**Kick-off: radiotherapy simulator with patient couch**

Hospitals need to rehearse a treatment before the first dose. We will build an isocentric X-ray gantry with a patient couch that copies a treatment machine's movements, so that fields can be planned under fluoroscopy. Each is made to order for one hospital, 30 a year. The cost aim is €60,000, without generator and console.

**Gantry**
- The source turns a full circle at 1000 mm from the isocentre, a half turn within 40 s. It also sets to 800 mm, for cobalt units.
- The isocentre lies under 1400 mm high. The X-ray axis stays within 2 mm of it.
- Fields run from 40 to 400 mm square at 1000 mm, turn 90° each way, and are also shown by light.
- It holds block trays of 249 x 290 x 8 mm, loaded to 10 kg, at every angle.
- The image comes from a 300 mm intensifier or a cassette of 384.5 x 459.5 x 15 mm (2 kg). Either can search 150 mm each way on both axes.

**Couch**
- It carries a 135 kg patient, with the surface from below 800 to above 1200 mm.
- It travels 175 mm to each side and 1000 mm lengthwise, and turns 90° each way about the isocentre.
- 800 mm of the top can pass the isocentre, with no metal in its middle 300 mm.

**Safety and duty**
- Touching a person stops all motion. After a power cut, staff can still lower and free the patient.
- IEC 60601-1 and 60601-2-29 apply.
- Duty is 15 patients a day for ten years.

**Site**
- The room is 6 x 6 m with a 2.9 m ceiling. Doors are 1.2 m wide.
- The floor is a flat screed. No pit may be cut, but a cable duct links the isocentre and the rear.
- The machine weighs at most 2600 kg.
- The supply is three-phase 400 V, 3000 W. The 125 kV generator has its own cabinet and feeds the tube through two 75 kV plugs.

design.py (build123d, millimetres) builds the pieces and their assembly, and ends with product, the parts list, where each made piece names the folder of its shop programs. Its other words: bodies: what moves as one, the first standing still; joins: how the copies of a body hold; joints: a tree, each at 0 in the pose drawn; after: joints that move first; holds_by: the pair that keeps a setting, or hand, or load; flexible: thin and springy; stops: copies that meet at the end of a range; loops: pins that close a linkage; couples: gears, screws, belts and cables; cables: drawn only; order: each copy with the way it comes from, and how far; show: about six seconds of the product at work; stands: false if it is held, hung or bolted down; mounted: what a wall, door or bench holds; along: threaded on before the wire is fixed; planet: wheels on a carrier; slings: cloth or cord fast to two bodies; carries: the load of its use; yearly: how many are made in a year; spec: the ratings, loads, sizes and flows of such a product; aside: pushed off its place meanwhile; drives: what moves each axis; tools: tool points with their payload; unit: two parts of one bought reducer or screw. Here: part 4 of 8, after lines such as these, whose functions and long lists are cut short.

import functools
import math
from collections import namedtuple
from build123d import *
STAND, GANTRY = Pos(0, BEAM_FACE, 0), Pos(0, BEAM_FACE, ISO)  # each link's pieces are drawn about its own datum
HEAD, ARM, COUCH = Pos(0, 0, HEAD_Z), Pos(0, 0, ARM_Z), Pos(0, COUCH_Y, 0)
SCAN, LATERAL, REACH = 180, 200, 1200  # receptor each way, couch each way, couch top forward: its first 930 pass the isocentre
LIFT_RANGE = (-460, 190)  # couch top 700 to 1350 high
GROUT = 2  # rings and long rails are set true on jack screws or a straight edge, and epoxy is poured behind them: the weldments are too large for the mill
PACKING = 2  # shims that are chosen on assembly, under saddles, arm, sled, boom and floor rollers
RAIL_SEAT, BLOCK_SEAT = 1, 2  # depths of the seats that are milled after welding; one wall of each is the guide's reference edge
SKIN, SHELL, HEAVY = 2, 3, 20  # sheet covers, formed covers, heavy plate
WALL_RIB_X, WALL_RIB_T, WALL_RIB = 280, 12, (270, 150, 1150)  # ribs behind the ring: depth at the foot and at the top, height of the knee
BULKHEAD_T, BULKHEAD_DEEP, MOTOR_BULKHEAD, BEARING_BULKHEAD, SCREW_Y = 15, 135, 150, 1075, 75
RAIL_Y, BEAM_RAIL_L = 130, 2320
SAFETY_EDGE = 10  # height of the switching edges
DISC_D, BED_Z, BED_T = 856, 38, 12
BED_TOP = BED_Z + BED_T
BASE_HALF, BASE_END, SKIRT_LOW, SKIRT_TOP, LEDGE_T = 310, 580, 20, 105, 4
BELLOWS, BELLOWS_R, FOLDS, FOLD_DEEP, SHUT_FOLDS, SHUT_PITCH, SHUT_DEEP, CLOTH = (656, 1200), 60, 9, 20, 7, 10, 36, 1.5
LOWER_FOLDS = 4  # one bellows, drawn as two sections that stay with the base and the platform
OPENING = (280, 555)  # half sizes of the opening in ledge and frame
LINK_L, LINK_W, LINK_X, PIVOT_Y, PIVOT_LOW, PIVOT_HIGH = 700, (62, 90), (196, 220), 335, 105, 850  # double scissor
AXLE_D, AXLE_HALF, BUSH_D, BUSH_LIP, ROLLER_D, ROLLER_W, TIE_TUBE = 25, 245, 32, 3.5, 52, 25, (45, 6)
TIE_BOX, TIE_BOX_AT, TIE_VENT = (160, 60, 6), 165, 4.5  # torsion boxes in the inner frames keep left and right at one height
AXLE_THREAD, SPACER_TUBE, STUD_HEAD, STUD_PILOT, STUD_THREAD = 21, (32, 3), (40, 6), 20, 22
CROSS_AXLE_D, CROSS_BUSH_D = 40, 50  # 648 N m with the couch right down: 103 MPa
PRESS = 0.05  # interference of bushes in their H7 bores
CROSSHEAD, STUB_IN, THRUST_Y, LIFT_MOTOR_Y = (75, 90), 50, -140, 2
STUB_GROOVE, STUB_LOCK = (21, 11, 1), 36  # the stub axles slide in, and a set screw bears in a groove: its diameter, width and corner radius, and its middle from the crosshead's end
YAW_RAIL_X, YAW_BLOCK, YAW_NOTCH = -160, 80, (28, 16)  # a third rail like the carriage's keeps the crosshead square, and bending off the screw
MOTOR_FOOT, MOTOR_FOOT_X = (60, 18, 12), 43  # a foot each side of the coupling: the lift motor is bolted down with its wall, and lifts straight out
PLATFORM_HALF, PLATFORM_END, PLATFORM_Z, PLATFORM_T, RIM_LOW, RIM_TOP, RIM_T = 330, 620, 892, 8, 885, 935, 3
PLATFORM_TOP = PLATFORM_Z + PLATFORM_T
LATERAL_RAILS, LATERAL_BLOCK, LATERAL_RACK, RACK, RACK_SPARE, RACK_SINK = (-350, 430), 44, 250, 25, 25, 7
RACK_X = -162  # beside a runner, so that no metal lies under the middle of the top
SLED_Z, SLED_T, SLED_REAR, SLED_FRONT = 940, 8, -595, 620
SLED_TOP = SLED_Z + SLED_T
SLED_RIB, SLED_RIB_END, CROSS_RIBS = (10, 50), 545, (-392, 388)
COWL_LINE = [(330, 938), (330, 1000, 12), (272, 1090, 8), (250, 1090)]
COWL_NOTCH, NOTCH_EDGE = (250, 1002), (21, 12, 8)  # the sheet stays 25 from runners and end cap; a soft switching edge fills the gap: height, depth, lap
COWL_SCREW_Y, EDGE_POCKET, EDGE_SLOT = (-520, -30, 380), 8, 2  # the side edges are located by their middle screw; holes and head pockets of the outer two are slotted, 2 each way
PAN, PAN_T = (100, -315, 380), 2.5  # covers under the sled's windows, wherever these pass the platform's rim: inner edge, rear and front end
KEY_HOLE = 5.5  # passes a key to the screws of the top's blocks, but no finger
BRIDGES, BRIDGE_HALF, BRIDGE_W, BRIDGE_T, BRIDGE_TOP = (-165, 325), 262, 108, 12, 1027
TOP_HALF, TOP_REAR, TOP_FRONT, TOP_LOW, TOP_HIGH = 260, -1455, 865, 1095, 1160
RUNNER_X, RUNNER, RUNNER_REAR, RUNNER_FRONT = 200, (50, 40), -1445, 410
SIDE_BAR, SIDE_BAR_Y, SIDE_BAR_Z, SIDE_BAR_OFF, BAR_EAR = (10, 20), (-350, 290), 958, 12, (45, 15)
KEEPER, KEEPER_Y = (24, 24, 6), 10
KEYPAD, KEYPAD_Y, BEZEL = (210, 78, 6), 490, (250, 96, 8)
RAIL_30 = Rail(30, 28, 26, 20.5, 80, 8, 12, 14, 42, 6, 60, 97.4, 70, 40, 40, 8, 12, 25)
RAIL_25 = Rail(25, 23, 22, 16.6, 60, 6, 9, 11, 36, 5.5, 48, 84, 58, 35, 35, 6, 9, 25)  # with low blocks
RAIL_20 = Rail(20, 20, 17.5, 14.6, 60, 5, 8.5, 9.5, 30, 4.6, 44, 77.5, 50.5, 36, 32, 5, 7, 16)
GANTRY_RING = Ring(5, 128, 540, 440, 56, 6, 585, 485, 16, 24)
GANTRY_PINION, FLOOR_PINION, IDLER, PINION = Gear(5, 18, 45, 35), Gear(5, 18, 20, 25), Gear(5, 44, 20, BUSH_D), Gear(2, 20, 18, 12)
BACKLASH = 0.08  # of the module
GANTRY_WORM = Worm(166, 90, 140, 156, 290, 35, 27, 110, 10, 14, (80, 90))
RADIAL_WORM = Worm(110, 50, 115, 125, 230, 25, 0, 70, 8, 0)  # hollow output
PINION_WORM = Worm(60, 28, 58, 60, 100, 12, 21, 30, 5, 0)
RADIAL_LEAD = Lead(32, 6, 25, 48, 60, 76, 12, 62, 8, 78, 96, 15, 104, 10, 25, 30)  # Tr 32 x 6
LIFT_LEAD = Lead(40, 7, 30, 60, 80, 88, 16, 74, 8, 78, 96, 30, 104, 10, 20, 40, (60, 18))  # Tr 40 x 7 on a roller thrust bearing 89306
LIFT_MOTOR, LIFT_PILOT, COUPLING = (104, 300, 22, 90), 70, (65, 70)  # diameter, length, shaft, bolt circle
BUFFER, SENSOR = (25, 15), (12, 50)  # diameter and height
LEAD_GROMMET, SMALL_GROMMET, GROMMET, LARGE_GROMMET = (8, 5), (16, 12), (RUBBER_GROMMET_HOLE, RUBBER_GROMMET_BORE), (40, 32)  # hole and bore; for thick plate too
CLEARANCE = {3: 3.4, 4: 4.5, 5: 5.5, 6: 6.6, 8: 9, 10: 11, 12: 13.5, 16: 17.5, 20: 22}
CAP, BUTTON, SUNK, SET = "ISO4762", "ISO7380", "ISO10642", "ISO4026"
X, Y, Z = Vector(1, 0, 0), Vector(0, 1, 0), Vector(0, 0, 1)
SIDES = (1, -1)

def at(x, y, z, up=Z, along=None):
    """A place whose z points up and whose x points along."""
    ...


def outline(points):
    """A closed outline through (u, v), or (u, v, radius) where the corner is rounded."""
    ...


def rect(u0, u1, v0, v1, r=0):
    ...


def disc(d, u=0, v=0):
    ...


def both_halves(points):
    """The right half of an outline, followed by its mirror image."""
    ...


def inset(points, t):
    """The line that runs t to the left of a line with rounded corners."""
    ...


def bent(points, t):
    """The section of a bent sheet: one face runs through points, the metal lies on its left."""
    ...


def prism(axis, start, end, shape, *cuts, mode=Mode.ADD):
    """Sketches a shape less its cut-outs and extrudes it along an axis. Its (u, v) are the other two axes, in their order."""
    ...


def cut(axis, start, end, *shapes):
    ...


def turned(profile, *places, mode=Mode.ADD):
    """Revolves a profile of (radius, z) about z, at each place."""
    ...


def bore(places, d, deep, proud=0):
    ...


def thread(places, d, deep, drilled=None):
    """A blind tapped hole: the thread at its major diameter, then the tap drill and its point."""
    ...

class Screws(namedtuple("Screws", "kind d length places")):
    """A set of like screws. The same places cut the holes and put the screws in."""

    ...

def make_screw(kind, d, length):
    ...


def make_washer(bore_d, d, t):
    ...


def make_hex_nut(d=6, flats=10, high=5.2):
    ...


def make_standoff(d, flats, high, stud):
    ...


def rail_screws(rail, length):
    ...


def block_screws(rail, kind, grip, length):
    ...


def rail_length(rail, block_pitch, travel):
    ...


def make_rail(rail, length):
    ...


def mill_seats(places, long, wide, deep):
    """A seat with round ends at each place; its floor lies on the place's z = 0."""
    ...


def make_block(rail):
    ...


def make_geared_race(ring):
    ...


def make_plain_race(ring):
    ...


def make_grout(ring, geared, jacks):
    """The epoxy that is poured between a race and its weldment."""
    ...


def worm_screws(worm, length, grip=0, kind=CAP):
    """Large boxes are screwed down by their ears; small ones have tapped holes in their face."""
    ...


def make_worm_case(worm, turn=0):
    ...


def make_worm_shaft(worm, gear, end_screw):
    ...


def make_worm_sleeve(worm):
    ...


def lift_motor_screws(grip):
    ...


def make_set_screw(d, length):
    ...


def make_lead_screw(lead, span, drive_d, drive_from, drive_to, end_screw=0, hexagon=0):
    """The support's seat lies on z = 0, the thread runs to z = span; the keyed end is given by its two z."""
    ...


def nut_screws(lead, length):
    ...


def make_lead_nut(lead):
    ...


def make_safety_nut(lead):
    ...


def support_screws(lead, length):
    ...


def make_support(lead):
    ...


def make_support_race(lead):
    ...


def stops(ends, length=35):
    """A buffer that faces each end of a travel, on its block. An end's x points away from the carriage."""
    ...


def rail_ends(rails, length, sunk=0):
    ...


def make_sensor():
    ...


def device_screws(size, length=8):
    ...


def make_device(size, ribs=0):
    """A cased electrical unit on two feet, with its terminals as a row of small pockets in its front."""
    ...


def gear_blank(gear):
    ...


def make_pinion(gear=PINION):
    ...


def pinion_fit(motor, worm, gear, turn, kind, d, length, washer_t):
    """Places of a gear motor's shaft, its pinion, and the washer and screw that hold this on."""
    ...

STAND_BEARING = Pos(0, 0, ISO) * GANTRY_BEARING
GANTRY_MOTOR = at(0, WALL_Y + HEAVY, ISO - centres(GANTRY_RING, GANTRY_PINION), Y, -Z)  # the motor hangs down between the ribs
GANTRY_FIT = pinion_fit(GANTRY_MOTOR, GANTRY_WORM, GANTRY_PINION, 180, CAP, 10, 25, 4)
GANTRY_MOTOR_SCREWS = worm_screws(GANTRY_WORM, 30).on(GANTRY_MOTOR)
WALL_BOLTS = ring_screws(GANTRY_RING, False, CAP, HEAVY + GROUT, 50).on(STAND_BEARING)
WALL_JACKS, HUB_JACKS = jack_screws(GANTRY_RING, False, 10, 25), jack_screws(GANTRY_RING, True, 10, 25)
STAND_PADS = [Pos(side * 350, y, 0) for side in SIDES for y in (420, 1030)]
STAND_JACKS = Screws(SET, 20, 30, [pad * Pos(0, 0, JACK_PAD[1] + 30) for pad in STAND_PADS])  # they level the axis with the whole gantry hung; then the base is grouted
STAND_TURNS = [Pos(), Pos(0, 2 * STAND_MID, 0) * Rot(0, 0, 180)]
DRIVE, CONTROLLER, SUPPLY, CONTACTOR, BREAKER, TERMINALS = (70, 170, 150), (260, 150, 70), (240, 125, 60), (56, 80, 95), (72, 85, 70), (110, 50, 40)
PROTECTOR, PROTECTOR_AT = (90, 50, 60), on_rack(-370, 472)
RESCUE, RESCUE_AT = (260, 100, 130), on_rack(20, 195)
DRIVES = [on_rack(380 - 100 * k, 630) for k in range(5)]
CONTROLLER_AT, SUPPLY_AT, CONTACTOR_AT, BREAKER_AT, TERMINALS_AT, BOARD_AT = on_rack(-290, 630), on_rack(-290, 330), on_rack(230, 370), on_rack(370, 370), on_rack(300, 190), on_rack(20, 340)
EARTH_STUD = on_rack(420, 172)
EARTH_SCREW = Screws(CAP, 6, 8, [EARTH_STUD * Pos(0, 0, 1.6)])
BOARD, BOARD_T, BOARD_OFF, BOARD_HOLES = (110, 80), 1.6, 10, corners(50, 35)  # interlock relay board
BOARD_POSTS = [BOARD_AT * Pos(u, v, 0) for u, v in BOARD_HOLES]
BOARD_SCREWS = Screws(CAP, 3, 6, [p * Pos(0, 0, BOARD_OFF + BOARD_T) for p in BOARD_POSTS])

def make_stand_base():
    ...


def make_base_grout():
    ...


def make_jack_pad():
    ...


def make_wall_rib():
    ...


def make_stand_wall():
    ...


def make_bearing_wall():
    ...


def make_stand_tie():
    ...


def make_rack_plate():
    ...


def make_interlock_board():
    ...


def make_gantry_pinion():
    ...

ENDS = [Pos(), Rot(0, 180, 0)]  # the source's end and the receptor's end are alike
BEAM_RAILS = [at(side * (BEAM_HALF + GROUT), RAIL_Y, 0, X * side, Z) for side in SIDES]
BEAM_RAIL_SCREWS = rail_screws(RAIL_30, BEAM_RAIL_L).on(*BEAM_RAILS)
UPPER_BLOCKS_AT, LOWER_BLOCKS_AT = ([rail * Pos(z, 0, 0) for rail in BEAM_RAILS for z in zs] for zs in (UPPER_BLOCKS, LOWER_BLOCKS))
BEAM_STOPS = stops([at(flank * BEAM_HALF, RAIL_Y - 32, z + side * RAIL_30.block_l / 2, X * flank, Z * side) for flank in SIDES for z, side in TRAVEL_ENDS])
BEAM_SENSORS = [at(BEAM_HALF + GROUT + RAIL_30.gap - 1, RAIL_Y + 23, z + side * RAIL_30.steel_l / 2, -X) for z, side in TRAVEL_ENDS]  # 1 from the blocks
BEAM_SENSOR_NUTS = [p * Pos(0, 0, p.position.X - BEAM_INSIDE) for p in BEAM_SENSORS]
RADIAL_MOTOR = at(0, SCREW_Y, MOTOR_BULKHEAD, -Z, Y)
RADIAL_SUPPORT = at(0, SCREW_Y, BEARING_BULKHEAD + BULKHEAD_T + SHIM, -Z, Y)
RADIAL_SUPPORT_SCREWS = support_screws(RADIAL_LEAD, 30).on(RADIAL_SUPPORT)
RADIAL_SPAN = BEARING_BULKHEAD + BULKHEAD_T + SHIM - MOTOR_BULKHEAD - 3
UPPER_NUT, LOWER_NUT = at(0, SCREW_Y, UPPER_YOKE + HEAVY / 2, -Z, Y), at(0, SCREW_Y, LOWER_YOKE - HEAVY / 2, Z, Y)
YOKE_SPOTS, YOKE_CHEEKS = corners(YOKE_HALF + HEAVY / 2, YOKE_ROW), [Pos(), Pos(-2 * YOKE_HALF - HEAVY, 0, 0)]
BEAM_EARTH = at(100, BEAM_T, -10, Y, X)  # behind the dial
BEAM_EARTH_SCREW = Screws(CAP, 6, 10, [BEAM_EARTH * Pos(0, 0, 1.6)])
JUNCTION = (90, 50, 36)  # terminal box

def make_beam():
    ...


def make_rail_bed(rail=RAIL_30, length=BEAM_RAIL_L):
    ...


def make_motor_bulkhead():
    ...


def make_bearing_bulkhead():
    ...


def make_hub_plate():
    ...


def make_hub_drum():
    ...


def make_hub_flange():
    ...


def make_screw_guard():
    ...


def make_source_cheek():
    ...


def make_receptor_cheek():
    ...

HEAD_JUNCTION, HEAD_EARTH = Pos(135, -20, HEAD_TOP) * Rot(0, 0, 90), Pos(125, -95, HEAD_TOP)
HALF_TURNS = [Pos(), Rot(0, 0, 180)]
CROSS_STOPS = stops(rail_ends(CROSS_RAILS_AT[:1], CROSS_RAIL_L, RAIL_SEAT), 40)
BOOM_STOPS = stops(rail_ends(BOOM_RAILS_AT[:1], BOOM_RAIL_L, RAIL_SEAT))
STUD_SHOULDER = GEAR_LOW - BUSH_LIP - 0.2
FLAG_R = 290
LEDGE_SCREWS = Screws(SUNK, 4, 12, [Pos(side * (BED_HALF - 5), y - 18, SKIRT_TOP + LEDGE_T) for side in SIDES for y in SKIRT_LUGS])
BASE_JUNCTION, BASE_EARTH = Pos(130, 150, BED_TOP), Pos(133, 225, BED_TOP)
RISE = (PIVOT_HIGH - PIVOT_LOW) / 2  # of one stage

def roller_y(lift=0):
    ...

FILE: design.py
def opening():
    return rect(-OPENING[0], OPENING[0], -OPENING[1], OPENING[1], 30)


def make_ledge():
    u, v, corner = BELLOWS[0] / 2, BELLOWS[1] / 2, 30
    with BuildPart() as ledge:
        prism("z", SKIRT_TOP, SKIRT_TOP + LEDGE_T, outline(both_halves([(u - corner, -v), (u, corner - v), (u, v - corner), (u - corner, v)])), opening())
        LEDGE_SCREWS.clear()
    return ledge.part


def make_idler():
    with BuildPart() as idler:
        gear_blank(IDLER)
        cut("z", 0, IDLER.wide, disc(IDLER.bore))
    return idler.part


def make_idler_stud():
    low, top, r, head, pilot = STUD_SHOULDER, BED_TOP - 1, AXLE_D / 2 - 0.02, STUD_HEAD[0] / 2, STUD_PILOT / 2 - 0.02
    with BuildPart() as stud:
        turned([(0, low - STUD_HEAD[1]), (head, low - STUD_HEAD[1]), (head, low), (r, low), (r, BED_Z), (pilot, BED_Z), (pilot, top - 0.5), (pilot - 0.5, top), (0, top)])
        thread([Pos(0, 0, top)], 10, STUD_THREAD)
    return stud.part


def make_floor_pinion():
    return make_pinion(FLOOR_PINION)


# ================================================================ scissor lift
ROLL_Y = roller_y()
NODES = {"foot": (PIVOT_Y, PIVOT_LOW), "crosshead": (ROLL_Y, PIVOT_LOW), "lower cross": ((PIVOT_Y + ROLL_Y) / 2, PIVOT_LOW + RISE / 2),
         "front knee": (PIVOT_Y, PIVOT_LOW + RISE), "rear knee": (ROLL_Y, PIVOT_LOW + RISE), "upper cross": ((PIVOT_Y + ROLL_Y) / 2, PIVOT_LOW + 1.5 * RISE),
         "head": (PIVOT_Y, PIVOT_HIGH), "slider": (ROLL_Y, PIVOT_HIGH)}
FRAMES = [("foot", "rear knee", 1), ("crosshead", "front knee", 0), ("head", "rear knee", 0), ("slider", "front knee", 1)]  # from, to, inner (0) or outer (1)


def on_frame(frame, x, up=X):
    a, b = (Vector(0, *NODES[name]) for name in frame[:2])
    return at(*((a + b) / 2 + X * x), up, b - a)


LINKS = [on_frame(frame, side * LINK_X[frame[2]], X * side) for frame in FRAMES for side in SIDES]
LINK_BUSHES = [link * Pos(side * LINK_L / 2, 0, HEAVY) for link in LINKS for side in SIDES]
CROSS_BUSHES = [link * Pos(0, 0, HEAVY) for link in LINKS]
HEAD_LUGS = [at(side * LINK_X[1], *NODES["head"], X * side, Z) for side in SIDES]
LUG_BUSHES = [lug * Pos(0, 0, HEAVY) for lug in HEAD_LUGS]
INNER_TIES = [on_frame(FRAMES[k], 0) * Pos(side * TIE_BOX_AT, 0, 0) for k, side in ((1, 1), (2, 1), (2, -1))]
OUTER_TIES = [on_frame(frame, 0) * Pos(LINK_L / 4, 0, 0) for frame in FRAMES if frame[2]]
AXLE_NAMES, CROSS_NAMES = ["foot", "rear knee", "front knee", "slider", "head"], ["lower cross", "upper cross"]
AXLES, CROSS_AXLES = ([at(0, *NODES[name], X) for name in names] for names in (AXLE_NAMES, CROSS_NAMES))
AXLE_WASHERS, CROSS_WASHERS = ([at(side * AXLE_HALF, *NODES[name], X * side) for name in names for side in SIDES] for names in ((*AXLE_NAMES, "crosshead"), CROSS_NAMES))
SIDE_SHIMS, CROSS_SHIMS = ([at(side * LINK_X[1], *NODES[name], -X * side) for name in names for side in SIDES] for names in (("foot", "rear knee", "front knee", "head"), CROSS_NAMES))
AXLE_SCREWS = Screws(BUTTON, 10, 20, [p * Pos(0, 0, 2.5) for p in AXLE_WASHERS + CROSS_WASHERS])
STUBS = [at(side * AXLE_HALF, *NODES["crosshead"], X * side) for side in SIDES]
CROSSHEAD_HALF = LINK_X[0] - 0.5
STUB_SCREWS = Screws(SET, 10, 25, [Pos(side * (CROSSHEAD_HALF - STUB_LOCK), ROLL_Y, PIVOT_LOW + STUB_GROOVE[0] / 2 + 25) for side in SIDES])  # the same set screw as the rings' jack screws, in thread-locking compound
LOW_ROLLERS = [at(side * (LINK_X[1] - 0.3), *NODES["crosshead"], X * side) for side in SIDES]
HIGH_ROLLERS = [at(side * (LINK_X[1] - 0.5 - ROLLER_W), *NODES["slider"], X * side) for side in SIDES]
LOW_TRACK_X, HIGH_TRACK_X = LINK_X[1] + 2, LINK_X[1] - 2.5 - HEAVY
TRACK = (roller_y(LIFT_RANGE[0]) - ROLLER_D / 2 - 1, roller_y(LIFT_RANGE[1]) + ROLLER_D / 2 + 1)
PLATFORM_BOLTS = Screws(CAP, 10, 25, [Pos(side * x, y, PLATFORM_TOP) for side in SIDES for x, y in ((HIGH_TRACK_X + HEAVY / 2, TRACK[0] - 20), (HIGH_TRACK_X + HEAVY / 2, TRACK[1] + 20), (LINK_X[1] + HEAVY / 2, PIVOT_Y - 35), (LINK_X[1] + HEAVY / 2, PIVOT_Y + 35))])
LIFT_SUPPORT = at(0, THRUST_Y + HEAVY, PIVOT_LOW, -Y, X)
LIFT_SUPPORT_SCREWS = support_screws(LIFT_LEAD, 50).on(LIFT_SUPPORT)
LIFT_MOTOR_AT = at(0, LIFT_MOTOR_Y + BULKHEAD_T, PIVOT_LOW, Y, X)
LIFT_MOTOR_SCREWS = lift_motor_screws(BULKHEAD_T).on(LIFT_MOTOR_AT)
LIFT_NUT = at(0, ROLL_Y - CROSSHEAD[0] / 2, PIVOT_LOW, Y, X)
LIFT_NUT_SCREWS = nut_screws(LIFT_LEAD, 70).on(LIFT_NUT)
LATERAL_RAIL_L = rail_length(RAIL_25, 2 * LATERAL_BLOCK, 2 * LATERAL)
YAW_RAIL = at(YAW_RAIL_X, roller_y(LIFT_RANGE[0]) - YAW_BLOCK - 2 + (LATERAL_RAIL_L - RAIL_25.block_l) / 2, BED_TOP + GROUT, Z, Y)
YAW_RAIL_SCREWS = rail_screws(RAIL_25, LATERAL_RAIL_L).on(YAW_RAIL)
YAW_BLOCKS = [at(YAW_RAIL_X, ROLL_Y + side * YAW_BLOCK, BED_TOP + GROUT, Z, Y * side) for side in SIDES]
SHOE_SCREWS = block_screws(RAIL_25, CAP, PACKING + BULKHEAD_T, 25)
YAW_NOTCH_AT, YAW_NOTCH_L = at(YAW_RAIL_X, ROLL_Y, PIVOT_LOW - CROSSHEAD[1] / 2 + YAW_NOTCH[1], -Z, Y), CROSSHEAD[0] + 2 * YAW_NOTCH[0]
LIFT_SPAN, LIFT_TAIL, LIFT_HEXAGON = 330, (-76, -47), 24  # with the motor out, a spanner on the hexagon winds the couch up or down
LIFT_SHAFT_AT = LIFT_MOTOR_AT * Rot(0, 0, 90)  # keys down, half shells up
COUPLING_AT = LIFT_SHAFT_AT * Pos(0, 0, -BULKHEAD_T - 2 - COUPLING[1])
MOTOR_FEET = [Pos(side * MOTOR_FOOT_X, LIFT_MOTOR_Y, BED_TOP) for side in SIDES]
MOTOR_FOOT_SCREWS = Screws(CAP, 8, 25, [Pos(0, -y, MOTOR_FOOT[2]) for y in (20, 48)])
LIFT_SENSORS = [at(100, roller_y(LIFT_RANGE[1]) + CROSSHEAD[0] / 2 + 2, PIVOT_LOW, Y), at(100, roller_y(LIFT_RANGE[0]) - CROSSHEAD[0] / 2 - 2, PIVOT_LOW, -Y)]
LIFT_SENSOR_NUTS = [LIFT_SENSORS[0] * at(0, 0, THRUST_Y - LIFT_SENSORS[0].position.Y, -Z), LIFT_SENSORS[1] * Pos(0, 0, 20)]
GUSSET_X = LIFT_MOTOR[0] / 2 + 5
WALL_TOP, MOTOR_WALL_TOP = PIVOT_LOW + 57, PIVOT_LOW + 51


def make_link():
    end, middle = LINK_W[0] / 2, LINK_W[1] / 2
    edge = [(130, -middle), (LINK_L / 2 + end + 1, -end, end - 3)]
    with BuildPart() as link:  # deepest at the cross pin, which carries 27 kN a side with the couch right down
        prism("z", 0, HEAVY, outline(both_halves([*edge, *[(u, -v, *r) for u, v, *r in edge[::-1]]])), disc(CROSS_BUSH_D), *[disc(BUSH_D, side * LINK_L / 2) for side in SIDES])
    return link.part


def make_tube(d, wall, half):
    with BuildPart() as tube:
        prism("z", -half, half, disc(d), disc(d - 2 * wall))
    return tube.part


def make_inner_tie():
    u, v, wall = TIE_BOX[0] / 2, TIE_BOX[1] / 2, TIE_BOX[2]
    with BuildPart() as box:
        prism("z", -LINK_X[0], LINK_X[0], rect(-u, u, -v, v, 2 * wall), rect(wall - u, u - wall, wall - v, v - wall, wall))
        bore([at(0, v, 0, Y)], TIE_VENT, wall)
    return box.part


def make_outer_tie():
    return make_tube(*TIE_TUBE, LINK_X[1])


def make_roller_spacer():
    return make_tube(*SPACER_TUBE, LINK_X[1] - 0.6 - ROLLER_W)


@functools.cache
def make_bush(shaft=AXLE_D, seat=BUSH_D):
    way, tight, lip = shaft / 2 + 0.02, (seat + PRESS) / 2, seat / 2 + BUSH_LIP
    with BuildPart() as bush:
        turned([(way, BUSH_LIP - 20), (tight, BUSH_LIP - 20), (tight, 0), (lip, 0), (lip, BUSH_LIP), (way, BUSH_LIP)])
    return bush.part


def make_roller():
    with BuildPart() as roller:  # NATR 25, its rings drawn as one piece
        turned([(AXLE_D / 2, 0), (20, 0), (20, 0.5), (ROLLER_D / 2, 0.5, 1), (ROLLER_D / 2, ROLLER_W - 0.5, 1), (20, ROLLER_W - 0.5), (20, ROLLER_W), (AXLE_D / 2, ROLLER_W)])
    return roller.part


def make_axle(d=AXLE_D):
    r = d / 2 - 0.02
    with BuildPart() as axle:
        turned([(0, -AXLE_HALF), (r - 1, -AXLE_HALF), (r, 1 - AXLE_HALF), (r, AXLE_HALF - 1), (r - 1, AXLE_HALF), (0, AXLE_HALF)])
        thread([Pos(0, 0, AXLE_HALF), at(0, 0, -AXLE_HALF, -Z)], 10, AXLE_THREAD)
    return axle.part


STUB_L = AXLE_HALF - CROSSHEAD_HALF + STUB_IN
STUB_COLLAR = STUB_IN - STUB_LOCK - STUB_GROOVE[1] / 2


def make_stub_axle():
    r, low, (root, wide, corner) = AXLE_D / 2 - 0.02, STUB_COLLAR - STUB_L, STUB_GROOVE
    with BuildPart() as stub:  # it slides through roller and bush into the crosshead's H7 bore
        turned([(0, -STUB_L), (r - 1, -STUB_L), (r, 1 - STUB_L), (r, -1), (r - 1, 0), (0, 0)])
        turned([(AXLE_D, low), (AXLE_D, low + wide), (root / 2, low + wide, corner), (root / 2, low, corner)], mode=Mode.SUBTRACT)
        thread([Pos()], 10, AXLE_THREAD)
    return stub.part


def make_crosshead():
    half = CROSSHEAD_HALF
    with BuildPart() as bar:
        prism("x", -half, half, rect(ROLL_Y - CROSSHEAD[0] / 2, ROLL_Y + CROSSHEAD[0] / 2, PIVOT_LOW - CROSSHEAD[1] / 2, PIVOT_LOW + CROSSHEAD[1] / 2))
        bore([LIFT_NUT], LIFT_LEAD.nut_d, 0, CROSSHEAD[0])
        turned([(0, 0), (AXLE_D / 2, 0), (AXLE_D / 2, -STUB_IN - 2), (AXLE_D / 2 - 0.25, -STUB_IN - 2), (0, -STUB_IN - 9.4)], *[at(side * half, *NODES["crosshead"], X * side) for side in SIDES], mode=Mode.SUBTRACT)
        bore(STUB_SCREWS.places, STUB_SCREWS.d, STUB_SCREWS.length, CROSSHEAD[1] / 2)
        LIFT_NUT_SCREWS.tap_blind()
        mill_seats([YAW_NOTCH_AT], YAW_NOTCH_L, *YAW_NOTCH)
    return bar.part


def make_crosshead_shoe():
    low, half = RAIL_25.rise + PACKING, RAIL_25.block_w / 2 + 2
    with BuildPart() as shoe:
        prism("z", low, low + BULKHEAD_T, rect(CROSSHEAD[0] / 2 - YAW_BLOCK, RAIL_25.steel_l / 2, -half, half))
        SHOE_SCREWS.clear()
    return shoe.part


def track(x, axis_z, foot):
    away = math.copysign(1, axis_z - foot)
    top, faces = axis_z + 44 * away, sorted([axis_z - away * (ROLLER_D / 2 + 0.05), axis_z + away * (ROLLER_D / 2 + 0.55)])  # the roller runs on the face toward the foot
    prism("x", x, x + HEAVY, outline([(TRACK[0] - 40, foot), (TRACK[1] + 40, foot), (TRACK[1] + 16, top, 16), (TRACK[0] - 16, top, 16)]), rect(*TRACK, *faces, 12))


def make_low_track():
    with BuildPart() as plate:
        track(LOW_TRACK_X, PIVOT_LOW, BED_TOP)
    return plate.part


def make_high_track():
    with BuildPart() as plate:
        track(HIGH_TRACK_X, PIVOT_HIGH, PLATFORM_Z)
        cut("x", HIGH_TRACK_X, HIGH_TRACK_X + HEAVY, rect(LATERAL_RAILS[0] - 10, LATERAL_RAILS[0] + 10, PLATFORM_Z - 3, PLATFORM_Z))  # clears the tip of a rail screw
        PLATFORM_BOLTS.tap_blind()
    return plate.part


def make_head_lug():
    with BuildPart() as lug:
        prism("z", 0, HEAVY, outline([(PLATFORM_Z - PIVOT_HIGH, -52), (PLATFORM_Z - PIVOT_HIGH, 52), (10, 52), (-30, 20, 20), (-30, -20, 20), (10, -52)]), disc(BUSH_D))
        PLATFORM_BOLTS.on(HEAD_LUGS[0].inverse()).tap_blind()
    return lug.part


def make_thrust_wall():
    with BuildPart() as wall:
        prism("y", THRUST_Y, THRUST_Y + HEAVY, outline(both_halves([(128, BED_TOP), (128, WALL_TOP, 20)])), disc(LIFT_LEAD.pilot + 0.4, 0, PIVOT_LOW))
        LIFT_SUPPORT_SCREWS.tap()
        bore(LIFT_SENSORS[:1], SENSOR[0], 0, SENSOR[1])
    return wall.part


def make_thrust_gusset():
    rear, front = THRUST_Y + HEAVY, PIVOT_Y - 35
    with BuildPart() as gusset:  # leads the screw's pull of 39 kN forward to the pivot ribs
        prism("x", GUSSET_X, GUSSET_X + BULKHEAD_T, outline([(rear, BED_TOP), (front, BED_TOP), (front, BED_TOP + 25), (100, PIVOT_LOW + 20), (rear, PIVOT_LOW + 20)]))
    return gusset.part


def make_lift_motor_wall():
    with BuildPart() as wall:
        prism("y", LIFT_MOTOR_Y, LIFT_MOTOR_Y + BULKHEAD_T, outline(both_halves([(LIFT_MOTOR[0] / 2, BED_TOP), (LIFT_MOTOR[0] / 2, MOTOR_WALL_TOP, 12)])), disc(LIFT_PILOT + 0.4, 0, PIVOT_LOW))
        LIFT_MOTOR_SCREWS.clear()
    return wall.part


def make_lift_motor_foot():
    long, wide, t = MOTOR_FOOT
    with BuildPart() as foot:
        prism("z", 0, t, rect(-wide / 2, wide / 2, -long, 0))
        MOTOR_FOOT_SCREWS.clear()
    return foot.part


def make_switch_lug():
    spot = LIFT_SENSORS[1].position
    with BuildPart() as lug:
        prism("y", spot.Y - 20, spot.Y - 10, outline([(spot.X - 18, BED_TOP), (spot.X + 18, BED_TOP), (spot.X + 18, PIVOT_LOW + 18, 10), (spot.X - 18, PIVOT_LOW + 18, 10)]))
        bore(LIFT_SENSORS[1:], SENSOR[0], 0, SENSOR[1])
    return lug.part


BELLOWS_LOW, BELLOWS_HIGH = SKIRT_TOP + LEDGE_T, PLATFORM_Z - LEDGE_T
FRAME_SCREWS = Screws(CAP, 4, 12, [Pos(side * (OPENING[0] + 10), y, PLATFORM_TOP) for side in SIDES for y in (-500, 0, 500)])  # undone, they let the bellows down for service


def make_bellows(upper=False):
    shut = BELLOWS_LOW + CLOTH + SHUT_FOLDS * SHUT_PITCH
    pitch = (BELLOWS_HIGH - shut) / FOLDS
    rows = [(BELLOWS_LOW + CLOTH + k * SHUT_PITCH / 2, SHUT_DEEP * (k % 2)) for k in range(2 * SHUT_FOLDS)]
    rows += [(shut + (k + f) * pitch, FOLD_DEEP * deep) for k in range(FOLDS) for f, deep in ((0, 0), (0.16, 0.7), (0.5, 1), (0.86, 0.7))]
    seam = 2 * SHUT_FOLDS + 4 * LOWER_FOLDS
    rows = [*rows[seam:], (BELLOWS_HIGH, FOLD_DEEP / 2)] if upper else [(BELLOWS_LOW, 0), *rows[:seam + 1]]
    fold = lambda z, gap: (Pos(0, 0, z) * rect(gap - BELLOWS[0] / 2, BELLOWS[0] / 2 - gap, gap - BELLOWS[1] / 2, BELLOWS[1] / 2 - gap, BELLOWS_R - gap)).outer_wire()
    with BuildPart() as bellows:
        add(Solid.make_loft([fold(z, deep) for z, deep in rows], True))
        add(Solid.make_loft([fold(z, deep + (8 if z < shut or z == BELLOWS_HIGH else 2 * CLOTH)) for z, deep in rows], True), mode=Mode.SUBTRACT)
    return bellows.part


def make_bellows_frame():
    u, v = (BELLOWS[0] - FOLD_DEEP) / 2, (BELLOWS[1] - FOLD_DEEP) / 2
    with BuildPart() as frame:
        prism("z", BELLOWS_HIGH, PLATFORM_Z, rect(-u, u, -v, v, BELLOWS_R - FOLD_DEEP / 2), opening())
        FRAME_SCREWS.tap()
    return frame.part


# ================================================================ platform, carriage and top
LATERAL_RAILS_AT = [Pos(0, y, PLATFORM_TOP + GROUT) for y in LATERAL_RAILS]
LATERAL_RAIL_SCREWS = rail_screws(RAIL_25, LATERAL_RAIL_L).on(*LATERAL_RAILS_AT)
LATERAL_BLOCKS_AT = [rail * Pos(side * LATERAL_BLOCK, 0, 0) for rail in LATERAL_RAILS_AT for side in SIDES]
LATERAL_BLOCK_SCREWS = block_screws(RAIL_25, CAP, SLED_T + PACKING, 16).on(*LATERAL_BLOCKS_AT)
LATERAL_STOPS = stops(rail_ends(LATERAL_RAILS_AT, LATERAL_RAIL_L, -GROUT))
TOOTH = math.pi * PINION.module
PINION_R = PINION.module * PINION.teeth / 2
LATERAL_GAPS, LONG_GAPS = (2 * math.ceil((travel / 2 + RACK_SPARE) / TOOTH) + 1 for travel in (2 * LATERAL, REACH))
LATERAL_RACK_AT = Pos(0, LATERAL_RACK, PLATFORM_TOP)  # a rack runs along x, its pitch line on y = 0, its teeth toward -y
LONG_RACK_AT = at(RACK_X + RACK / 2 - PINION.module, BRIDGES[0] - round(REACH / 2 / TOOTH) * TOOTH, TOP_LOW - RUNNER[1], -Z, -Y)
LATERAL_MOTOR = at(0, LATERAL_RACK - PINION_R, SLED_TOP, Z, -X)
LATERAL_FIT = pinion_fit(LATERAL_MOTOR, PINION_WORM, PINION, -90, BUTTON, 5, 12, 1.2)
LATERAL_MOTOR_SCREWS = worm_screws(PINION_WORM, 16, SLED_T, SUNK).on(LATERAL_MOTOR)
LONG_MOTOR = at(LONG_RACK_AT.position.X + PINION_R, BRIDGES[0], BRIDGE_TOP - BRIDGE_T, -Z, X)
LONG_FIT = pinion_fit(LONG_MOTOR, PINION_WORM, PINION, 180, BUTTON, 5, 12, 1.2)
LONG_MOTOR_SCREWS = worm_screws(PINION_WORM, 20, BRIDGE_T, SUNK).on(LONG_MOTOR)
PINION_GUARD = (RACK_X + 15, RACK_X + 57, 27, 36, 1.5)  # from and to across the couch, half length, height, thickness
PINION_GUARD_SCREWS = Screws(CAP, 4, 10, [Pos(sum(PINION_GUARD[:2]) / 2, BRIDGES[0] + side * (PINION_GUARD[2] + 12), BRIDGE_TOP + PINION_GUARD[4]) for side in SIDES])
LONG_RAIL_L = rail_length(RAIL_20, BRIDGES[1] - BRIDGES[0], REACH)
LONG_RAILS_AT = [at(side * RUNNER_X, (sum(BRIDGES) - REACH) / 2, TOP_LOW - RUNNER[1], -Z, Y) for side in SIDES]
LONG_RAIL_SCREWS = rail_screws(RAIL_20, LONG_RAIL_L).on(*LONG_RAILS_AT)
LONG_BLOCKS_AT = [at(side * RUNNER_X, y, TOP_LOW - RUNNER[1], -Z, Y) for side in SIDES for y in BRIDGES]
LONG_BLOCK_SCREWS = block_screws(RAIL_20, CAP, BRIDGE_T - BLOCK_SEAT, 16).on(*LONG_BLOCKS_AT)
BRIDGE_SEATS, BRIDGE_SEAT = [[at(x, y, BRIDGE_TOP - BLOCK_SEAT, Z, Y) for x in (RUNNER_X + 1, -RUNNER_X)] for y in BRIDGES], (BRIDGE_W + 50, RAIL_20.block_w + 2.1)
LONG_STOPS = stops(rail_ends(LONG_RAILS_AT, LONG_RAIL_L), 40)
RUNNER_SCREWS = Screws(SUNK, 8, 55, [rail * Pos(k * RAIL_20.pitch, 0, 0) for rail in LONG_RAILS_AT for k in range(-14, 15, 4)])
END_CAP_SCREWS = Screws(BUTTON, 5, 16, [at(side * RUNNER_X, RUNNER_REAR - 4, TOP_LOW - RUNNER[1] / 2, -Y) for side in SIDES])
COWL_SCREWS = Screws(BUTTON, 4, 12, [at(side * (COWL_LINE[0][0] + SKIN), y, SLED_Z + SLED_T / 2, X * side) for side in SIDES for y in COWL_SCREW_Y])
EDGE_INLETS = [at(side * COWL_LINE[0][0], 555, 962, X * side) for side in SIDES]
COWL_END_SCREWS = Screws(BUTTON, 4, 10, [at(x, y, SLED_Z + SLED_T / 2, Y * side) for side, y in zip(SIDES, (SLED_FRONT, SLED_REAR)) for x in (-280, -90, 90, 280)])
SLED_COVER_LAP = 25  # of the cover's flanges over the sled's ribs
SLED_COVER_SCREWS = Screws(BUTTON, 4, 8, [at(side * (BRIDGE_HALF + SLED_RIB[0] + SKIN), y, SLED_TOP + SLED_RIB[1] - SLED_COVER_LAP / 2, X * side) for side in SIDES for y in (-520, -260)])
BAR_SPACERS = [at(side * COWL_LINE[0][0], y, SIDE_BAR_Z, X * side) for side in SIDES for y in (SIDE_BAR_Y[0] + 15, SIDE_BAR_Y[1] - 15)]
BAR_SCREWS = Screws(SUNK, 6, 30, [p * Pos(0, 0, SIDE_BAR_OFF + SIDE_BAR[0]) for p in BAR_SPACERS])
BAR_NUTS = [p * at(0, 0, -SKIN, -Z) for p in BAR_SPACERS]
COWL_SLOPE = (Vector(COWL_LINE[2][0], 0, COWL_LINE[2][1]) - Vector(COWL_LINE[1][0], 0, COWL_LINE[1][1])).normalized()
KEYPADS = [at(side * (COWL_LINE[1][0] + COWL_LINE[2][0]) / 2, KEYPAD_Y, (COWL_LINE[1][1] + COWL_LINE[2][1]) / 2, (side * COWL_SLOPE.Z, 0, -COWL_SLOPE.X), Y * side) for side in SIDES]
STOP_BUTTONS = [at(side * 296, SLED_FRONT, 975, Y) for side in SIDES]  # beside the keypads, clear of the top
LOWERING_BUTTON = at(200, SLED_FRONT, 972, Y)
COWL_ENDS = [Pos(), Pos(0, SLED_REAR + SLED_FRONT, 0) * Rot(0, 0, 180)]
PANS = [Pos(), Pos(0, sum(PAN[1:]), 0) * Rot(0, 0, 180)]
PAN_SCREWS = Screws(SUNK, 4, 10, [at(x, sum(PAN[1:]) / 2 + v, SLED_Z - PAN_T, -Z) for x, rows in ((150, (-335, 335)), (300, (-320, 0, 320))) for v in rows])
SLED_JUNCTION = Pos(0, 540, SLED_TOP) * Rot(0, 0, 90)
PLATFORM_WAY, SLED_WAY = (-160, 530), (-100, 490)


def rack_screws(gaps, length):
    """The short rack is counterbored; the long one, which is drilled in a jig, is countersunk."""
    kind, sink, count, pitch = (CAP, RACK_SINK, 3, 200) if gaps == LATERAL_GAPS else (SUNK, 0, 5, 240)
    return Screws(kind, 6, length, [Pos((k - count // 2) * pitch, RACK / 2 + 1, RACK - sink) for k in range(count)])


LATERAL_RACK_SCREWS = rack_screws(LATERAL_GAPS, 25).on(LATERAL_RACK_AT)
LONG_RACK_SCREWS = rack_screws(LONG_GAPS, 80).on(LONG_RACK_AT)


def make_platform():
    u, v = PLATFORM_HALF - RIM_T, PLATFORM_END - RIM_T
    with BuildPart() as plate:
        prism("z", PLATFORM_Z, PLATFORM_TOP, rect(-u, u, -v, v, 4), disc(LARGE_GROMMET[0], *PLATFORM_WAY))
        PLATFORM_BOLTS.clear()
        FRAME_SCREWS.clear()
        LATERAL_RAIL_SCREWS.tap()
        LATERAL_RACK_SCREWS.tap()
        LATERAL_STOPS.screws.tap()
    return plate.part


def make_platform_rim():
    with BuildPart() as rim:  # one long and one short side
        prism("z", RIM_LOW, RIM_TOP, bent([(RIM_T - PLATFORM_HALF, -PLATFORM_END), (PLATFORM_HALF, -PLATFORM_END, 2 * RIM_T + 1), (PLATFORM_HALF, PLATFORM_END)], RIM_T))
    return rim.part


def make_rack(gaps):
    m, half, lean = PINION.module, gaps * TOOTH / 2, math.tan(math.radians(20))
    width = TOOTH / 4 + BACKLASH * m / 2
    gap = lambda x: outline([(x - width - m * lean, -m), (x + width + m * lean, -m), (x + width - 1.25 * m * lean, 1.25 * m), (x - width + 1.25 * m * lean, 1.25 * m)])
    with BuildPart() as rack:
        prism("z", 0, RACK, rect(-half, half, -m, RACK - m), *[gap((k - gaps // 2) * TOOTH) for k in range(gaps)])
        rack_screws(gaps, RACK).clear()
        if gaps == LATERAL_GAPS:
            bore(rack_screws(gaps, RACK).places, 11, 0, RACK_SINK)
    return rack.part


def make_sled():
    u = COWL_LINE[0][0] - SKIN
    windows = [rect(-RUNNER_X - 30, RUNNER_X + 30, -290, 135, 30), *[rect(side * (RUNNER_X - 30), side * (RUNNER_X + 30), BRIDGES[1] - 30, BRIDGES[1] + 30, 8) for side in SIDES]]
    with BuildPart() as plate:  # with the carriage run out to one side, a straight driver reaches the top's blocks through the windows
        prism("z", SLED_Z, SLED_TOP, rect(-u, u, SLED_REAR + SKIN, SLED_FRONT - SKIN, 6), *windows, disc(LARGE_GROMMET[0], *SLED_WAY), disc(PINION_WORM.pilot + 0.4, 0, LATERAL_MOTOR.position.Y))
        LATERAL_BLOCK_SCREWS.clear()
        LATERAL_MOTOR_SCREWS.clear()
        COWL_SCREWS.tap_blind()
        COWL_END_SCREWS.tap_blind()
        device_screws(JUNCTION).on(SLED_JUNCTION).tap()
        PAN_SCREWS.on(*PANS).tap()
    return plate.part


def make_sled_pan():
    with BuildPart() as pan:
        prism("z", SLED_Z - PAN_T, SLED_Z, rect(PAN[0], COWL_LINE[0][0] - SKIN - 0.5, *PAN[1:], 4))
        PAN_SCREWS.clear()
        cut("z", SLED_Z - PAN_T, SLED_Z, *[disc(KEY_HOLE, p.position.X, p.position.Y) for p in LONG_BLOCK_SCREWS.on(*PANS).places if p.position.X > 0])
    return pan.part


def make_sled_rib():
    with BuildPart() as rib:
        prism("x", BRIDGE_HALF, BRIDGE_HALF + SLED_RIB[0], rect(-SLED_RIB_END, SLED_RIB_END, SLED_TOP, SLED_TOP + SLED_RIB[1]))
        SLED_COVER_SCREWS.on(*HALF_TURNS).tap()
    return rib.part

def make_sled_cover():
    x, low, top = BRIDGE_HALF + SLED_RIB[0] + SKIN, SLED_TOP + SLED_RIB[1] - SLED_COVER_LAP, COWL_NOTCH[1]
    with BuildPart() as cover:  # flush with the notch of the cowl, it shuts the carriage behind the top when that is run out
        prism("y", SLED_REAR + SKIN + 1, BRIDGES[0] - BRIDGE_W / 2 - 1, bent([(x, low), (x, top, 2 * SKIN), (-x, top, 2 * SKIN), (-x, low)], SKIN))
        SLED_COVER_SCREWS.clear()
    return cover.part


def make_cross_rib():
    with BuildPart() as rib:
        prism("y", 0, SLED_RIB[0], rect(-BRIDGE_HALF, BRIDGE_HALF, SLED_TOP, SLED_TOP + SLED_RIB[1]))
    return rib.part


def make_bridge(k=0, seats=True):
    y, r = BRIDGES[k], 2.7 * BRIDGE_T
    with BuildPart() as bridge:
        prism("y", y - BRIDGE_W / 2, y + BRIDGE_W / 2, bent([(BRIDGE_HALF, SLED_TOP), (BRIDGE_HALF, BRIDGE_TOP, r), (-BRIDGE_HALF, BRIDGE_TOP, r), (-BRIDGE_HALF, SLED_TOP)], BRIDGE_T))
        LONG_BLOCK_SCREWS.clear()
        if seats:
            mill_seats(BRIDGE_SEATS[k], *BRIDGE_SEAT, BLOCK_SEAT)
        if not k:
            bore([LONG_MOTOR], PINION_WORM.pilot + 0.4, BRIDGE_T)
            LONG_MOTOR_SCREWS.clear()
            PINION_GUARD_SCREWS.tap()
    return bridge.part


def make_pinion_guard():
    (near, far, half, high, t), y = PINION_GUARD, BRIDGES[0]
    top = BRIDGE_TOP + high
    hat = both_halves([(-half, top, t), (-half, BRIDGE_TOP, 2 * t), (-half - 20, BRIDGE_TOP)][::-1])
    with BuildPart() as guard:  # open only toward the rack
        prism("x", near, far, bent([(y + u, *rest) for u, *rest in hat], t))
        prism("y", y - half + 4, y + half - 4, bent([(near, top), (far + 4, top, t), (far + 4, BRIDGE_TOP + 2)], t))
        PINION_GUARD_SCREWS.clear()
    return guard.part


def make_cowl_side(side=1):
    with BuildPart() as cowl:
        prism("y", SLED_REAR, SLED_FRONT, bent([(side * p[0], *p[1:]) for p in COWL_LINE], side * SKIN))
        COWL_SCREWS.clear()
        BAR_SCREWS.clear()
        bore(KEYPADS, 14, SKIN)
        bore(EDGE_INLETS, LEAD_GROMMET[0], SKIN)
    return cowl.part


def make_cowl_end(front=False):
    y, (half, low) = SLED_FRONT - SKIN if front else SLED_REAR, COWL_NOTCH
    line = inset(COWL_LINE, SKIN)
    with BuildPart() as plate:
        prism("y", y, y + SKIN, outline(both_halves([*line[:-1], (half, line[-1][1]), (half, low, 4)])))
        COWL_END_SCREWS.clear()
        if front:
            bore([*STOP_BUTTONS, LOWERING_BUTTON], 22.3, SKIN)
    return plate.part


def make_notch_edge():
    (half, low), (high, deep, lap), top = COWL_NOTCH, NOTCH_EDGE, COWL_LINE[-1][1]
    with BuildPart() as edge:  # a finger that the top carries into the notch presses it: the drive stops, and the float's brake closes
        prism("y", SLED_REAR - 1.5, SLED_REAR, rect(-half - lap, half + lap, low - lap, top))
        prism("y", SLED_REAR, SLED_REAR + deep, outline(both_halves([(half - 0.3, low + 0.3, 4), (half - 0.3, top)])))
        cut("y", SLED_REAR - 1.5, SLED_REAR + deep, outline(both_halves([(half - high, low + high, 4), (half - high, top)])))
    return edge.part


def make_keypad():
    w, h, t = KEYPAD
    with BuildPart() as pad:
        prism("z", 0, t, rect(-w / 2, w / 2, -h / 2, h / 2, 6))
        prism("z", t, t + 1.5, [rect(u - 10, u + 10, v - 8, v + 8, 2) for u in range(-84, 85, 28) for v in (-23, 0, 23)])
    return pad.part


def make_keypad_bezel():
    w, h, t = BEZEL
    with BuildPart() as bezel:
        prism("z", 0, t, rect(-w / 2, w / 2, -h / 2, h / 2, 8), rect(-KEYPAD[0] / 2 - 0.5, KEYPAD[0] / 2 + 0.5, -KEYPAD[1] / 2 - 0.5, KEYPAD[1] / 2 + 0.5, 6))
    return bezel.part


def make_cowl_edge(side=1):
    x, low, high, z = COWL_LINE[0][0], RIM_TOP + 2, SLED_TOP + 1, SLED_Z + SLED_T / 2
    with BuildPart() as edge:  # it meets a finger in the platform's trough before the rim does
        prism("y", SLED_REAR, SLED_FRONT, outline([(side * x, low), (side * (x + SAFETY_EDGE), low, 3), (side * (x + SAFETY_EDGE), high, 3), (side * x, high)]))
        COWL_SCREWS.clear()
        bore(COWL_SCREWS.places, EDGE_POCKET, 0, SAFETY_EDGE)
        for floor, r in ((x, CLEARANCE[COWL_SCREWS.d] / 2), (x + SKIN, EDGE_POCKET / 2)):
            cut("x", side * floor, side * (x + SAFETY_EDGE), *[rect(y - r - EDGE_SLOT, y + r + EDGE_SLOT, z - r, z + r, r) for y in COWL_SCREW_Y[::2]])
    return edge.part


def make_side_bar():
    x, (rear, front), low, high = COWL_LINE[0][0] + SIDE_BAR_OFF, SIDE_BAR_Y, SIDE_BAR_Z - SIDE_BAR[1] / 2, SIDE_BAR_Z + SIDE_BAR[1] / 2
    long, top = BAR_EAR[0], high + BAR_EAR[1]
    with BuildPart() as bar:  # its ears keep clamps from sliding off
        prism("x", x, x + SIDE_BAR[0], outline([(rear, low), (front, low), (front, top, 4), (front - long, top, 4), (front - long, high, 4), (rear + long, high, 4), (rear + long, top, 4), (rear, top, 4)]))
        BAR_SCREWS.clear()
    return bar.part


def make_keeper():
    (long, high, t), x, low = KEEPER, COWL_LINE[0][0], SIDE_BAR_Z + SIDE_BAR[1] / 2 + 3
    with BuildPart() as keeper:
        prism("x", x, x + t, rect(KEEPER_Y - long / 2, KEEPER_Y + long / 2, low, low + high, 3))
    return keeper.part


def make_runner():
    with BuildPart() as bar:
        prism("y", RUNNER_REAR, RUNNER_FRONT, rect(RUNNER_X - RUNNER[0] / 2, RUNNER_X + RUNNER[0] / 2, TOP_LOW - RUNNER[1], TOP_LOW))
        LONG_RAIL_SCREWS.tap_blind()
        END_CAP_SCREWS.tap_blind()
        LONG_STOPS.screws.tap_blind()
        RUNNER_SCREWS.clear()
    return bar.part


def make_spine():
    half, y = LONG_GAPS * TOOTH / 2, LONG_RACK_AT.position.Y
    with BuildPart() as bar:
        prism("y", y - half, y + half, rect(RACK_X - RACK / 2, RACK_X + RACK / 2, TOP_LOW - RUNNER[1], TOP_LOW))
        LONG_RACK_SCREWS.clear()
    return bar.part


def make_end_cap():
    half = RUNNER_X + RUNNER[0] / 2
    with BuildPart() as cap:
        prism("y", RUNNER_REAR - 4, RUNNER_REAR, rect(-half, half, BRIDGE_TOP, TOP_LOW - 1, 3))
        END_CAP_SCREWS.clear()
    return cap.part


def make_couch_top():
    with BuildPart() as top:
        prism("z", TOP_LOW, TOP_HIGH, rect(-TOP_HALF, TOP_HALF, TOP_REAR, TOP_FRONT, 5))
        fillet(top.edges().group_by(Axis.Z)[-1], 3)
        RUNNER_SCREWS.tap(3)
        LONG_RACK_SCREWS.tap(3)
    return top.part


# ================================================================ assembly
def placed(piece, places, datum=Pos()):
    return [datum * place * piece for place in places]


def screws(group, datum=Pos()):
    return placed(make_set_screw(group.d, group.length) if group.kind == SET else make_screw(group.kind, group.d, group.length), group.places, datum)


SHORT_SCREWED, LONG_SCREWED = [(BEAM_STOPS, GANTRY), (BOOM_STOPS, ARM), (LATERAL_STOPS, COUCH)], [(CROSS_STOPS, GANTRY), (LONG_STOPS, COUCH)]
END_STOPS = SHORT_SCREWED + LONG_SCREWED

if __name__ == "__main__":
    assembly = Compound(children=[
        # ---- stand
        STAND * make_stand_base(),  # Stand base-1
        STAND * make_bearing_wall(),  # Bearing wall-1
        *placed(make_stand_wall(), STAND_TURNS, STAND),  # Stand wall
        STAND * make_stand_tie(),  # Stand tie-1
        STAND * make_rack_plate(),  # Rack plate-1
        *placed(make_wall_rib(), [Pos(), Pos(-2 * WALL_RIB_X - WALL_RIB_T, 0, 0)], STAND),  # Wall rib
        *screws(STAND_JACKS, STAND),  # Stand jack screw
        *placed(make_jack_pad(), STAND_PADS, STAND),  # Jack pad
        STAND * make_base_grout(),  # Base grout-1
        STAND * STAND_BEARING * make_geared_race(GANTRY_RING),  # Gantry ring gear-1
        STAND * STAND_BEARING * make_plain_race(GANTRY_RING),  # Gantry ring race-1
        STAND * STAND_BEARING * make_grout(GANTRY_RING, False, WALL_JACKS),  # Wall grout-1
        *screws(WALL_BOLTS, STAND),  # Socket screw M16x50
        STAND * GANTRY_MOTOR * make_worm_case(GANTRY_WORM),  # Gantry motor-1
        STAND * GANTRY_FIT.shaft * make_worm_shaft(GANTRY_WORM, GANTRY_PINION, 10),  # Gantry motor shaft-1
        *screws(GANTRY_MOTOR_SCREWS, STAND),  # Socket screw M10x30
        STAND * GANTRY_FIT.pinion * make_gantry_pinion(),  # Gantry pinion-1
        STAND * GANTRY_FIT.washer * make_washer(10.5, 44, 4),  # Gantry pinion washer-1
        *screws(GANTRY_FIT.screw, STAND),  # Socket screw M10x25
        *placed(make_hex_nut(12, 18, 6), BEAM_SENSOR_NUTS, GANTRY) + [Pos(0, -FLAG_R, BED_TOP) * make_hex_nut(12, 18, 6)] + placed(make_hex_nut(12, 18, 6), LIFT_SENSOR_NUTS, COUCH),  # Switch nut
        *placed(make_device(DRIVE, 12), DRIVES, STAND),  # Servo drive
        STAND * CONTROLLER_AT * make_device(CONTROLLER, 8),  # Motion controller-1
        STAND * SUPPLY_AT * make_device(SUPPLY, 10),  # Power supply-1
        STAND * CONTACTOR_AT * make_device(CONTACTOR),  # Contactor-1
        STAND * BREAKER_AT * make_device(BREAKER),  # Circuit breaker-1
        STAND * TERMINALS_AT * make_device(TERMINALS),  # Mains terminals-1
        STAND * PROTECTOR_AT * make_device(PROTECTOR),  # Circuit protector-1
        STAND * RESCUE_AT * make_device(RESCUE, 6),  # Rescue unit-1
        *[STAND * EARTH_STUD * make_washer(6.4, 16, 1.6)] + [GANTRY * BEAM_EARTH * make_washer(6.4, 16, 1.6)] + [COUCH * BASE_EARTH * make_washer(6.4, 16, 1.6)] + [HEAD * HEAD_EARTH * make_washer(6.4, 16, 1.6)],  # Earth tag
        *screws(EARTH_SCREW, STAND),  # Earth screw
        *placed(make_standoff(3, 5.5, BOARD_OFF, 5), BOARD_POSTS, STAND),  # Board post
        STAND * BOARD_AT * Pos(0, 0, BOARD_OFF) * make_interlock_board(),  # Interlock board-1
        *screws(BOARD_SCREWS, STAND),  # Socket screw M3x6
        # ---- beam
        GANTRY * make_beam(),  # Beam-1
        *placed(make_motor_bulkhead(), ENDS, GANTRY),  # Motor bulkhead
        *placed(make_bearing_bulkhead(), ENDS, GANTRY),  # Bearing bulkhead
        GANTRY * make_hub_plate(),  # Hub plate-1
        GANTRY * make_hub_drum(),  # Hub drum-1
        GANTRY * make_hub_flange(),  # Hub flange-1
        *placed(make_rail(RAIL_30, BEAM_RAIL_L), BEAM_RAILS, GANTRY),  # Beam rail
        *screws(BEAM_RAIL_SCREWS, GANTRY),  # Socket screw M8x25
        *placed(make_rail_bed(), BEAM_RAILS, GANTRY),  # Rail bed
        *placed(make_block(RAIL_30), UPPER_BLOCKS_AT, GANTRY),  # Source block
        *placed(make_block(RAIL_30), LOWER_BLOCKS_AT, GANTRY),  # Receptor block
        *placed(make_sensor(), BEAM_SENSORS, GANTRY),  # Beam switch
        *screws(BEAM_EARTH_SCREW, GANTRY),  # Beam earth screw
        GANTRY * ENDS[0] * RADIAL_MOTOR * make_worm_case(RADIAL_WORM),  # Source motor-1
        GANTRY * ENDS[0] * RADIAL_MOTOR * make_worm_sleeve(RADIAL_WORM),  # Source motor shaft-1
        *placed(make_source_cheek(), YOKE_CHEEKS, GANTRY),  # Source cheek
        GANTRY * ENDS[0] * RADIAL_SUPPORT * make_lead_screw(RADIAL_LEAD, RADIAL_SPAN, RADIAL_WORM.shaft, RADIAL_SPAN, RADIAL_SPAN + 117, 8),  # Source screw-1
        GANTRY * UPPER_NUT * make_lead_nut(RADIAL_LEAD),  # Source nut-1
        GANTRY * UPPER_NUT * make_safety_nut(RADIAL_LEAD),  # Source safety nut-1
        GANTRY * ENDS[0] * RADIAL_SUPPORT * make_support(RADIAL_LEAD),  # Source support-1
        GANTRY * ENDS[0] * RADIAL_SUPPORT * make_support_race(RADIAL_LEAD),  # Source support race-1
        GANTRY * ENDS[1] * RADIAL_MOTOR * make_worm_case(RADIAL_WORM),  # Receptor motor-1
        GANTRY * ENDS[1] * RADIAL_MOTOR * make_worm_sleeve(RADIAL_WORM),  # Receptor motor shaft-1
        *placed(make_receptor_cheek(), YOKE_CHEEKS, GANTRY),  # Receptor cheek
        GANTRY * ENDS[1] * RADIAL_SUPPORT * make_lead_screw(RADIAL_LEAD, RADIAL_SPAN, RADIAL_WORM.shaft, RADIAL_SPAN, RADIAL_SPAN + 117, 8),  # Receptor screw-1
        GANTRY * LOWER_NUT * make_lead_nut(RADIAL_LEAD),  # Receptor nut-1
        GANTRY * LOWER_NUT * make_safety_nut(RADIAL_LEAD),  # Receptor safety nut-1
        GANTRY * ENDS[1] * RADIAL_SUPPORT * make_support(RADIAL_LEAD),  # Receptor support-1
        GANTRY * ENDS[1] * RADIAL_SUPPORT * make_support_race(RADIAL_LEAD),  # Receptor support race-1
        *screws(RADIAL_SUPPORT_SCREWS.on(*ENDS), GANTRY),  # Socket screw M10x30
        *placed(make_screw_guard(), ENDS, GANTRY),  # Screw guard
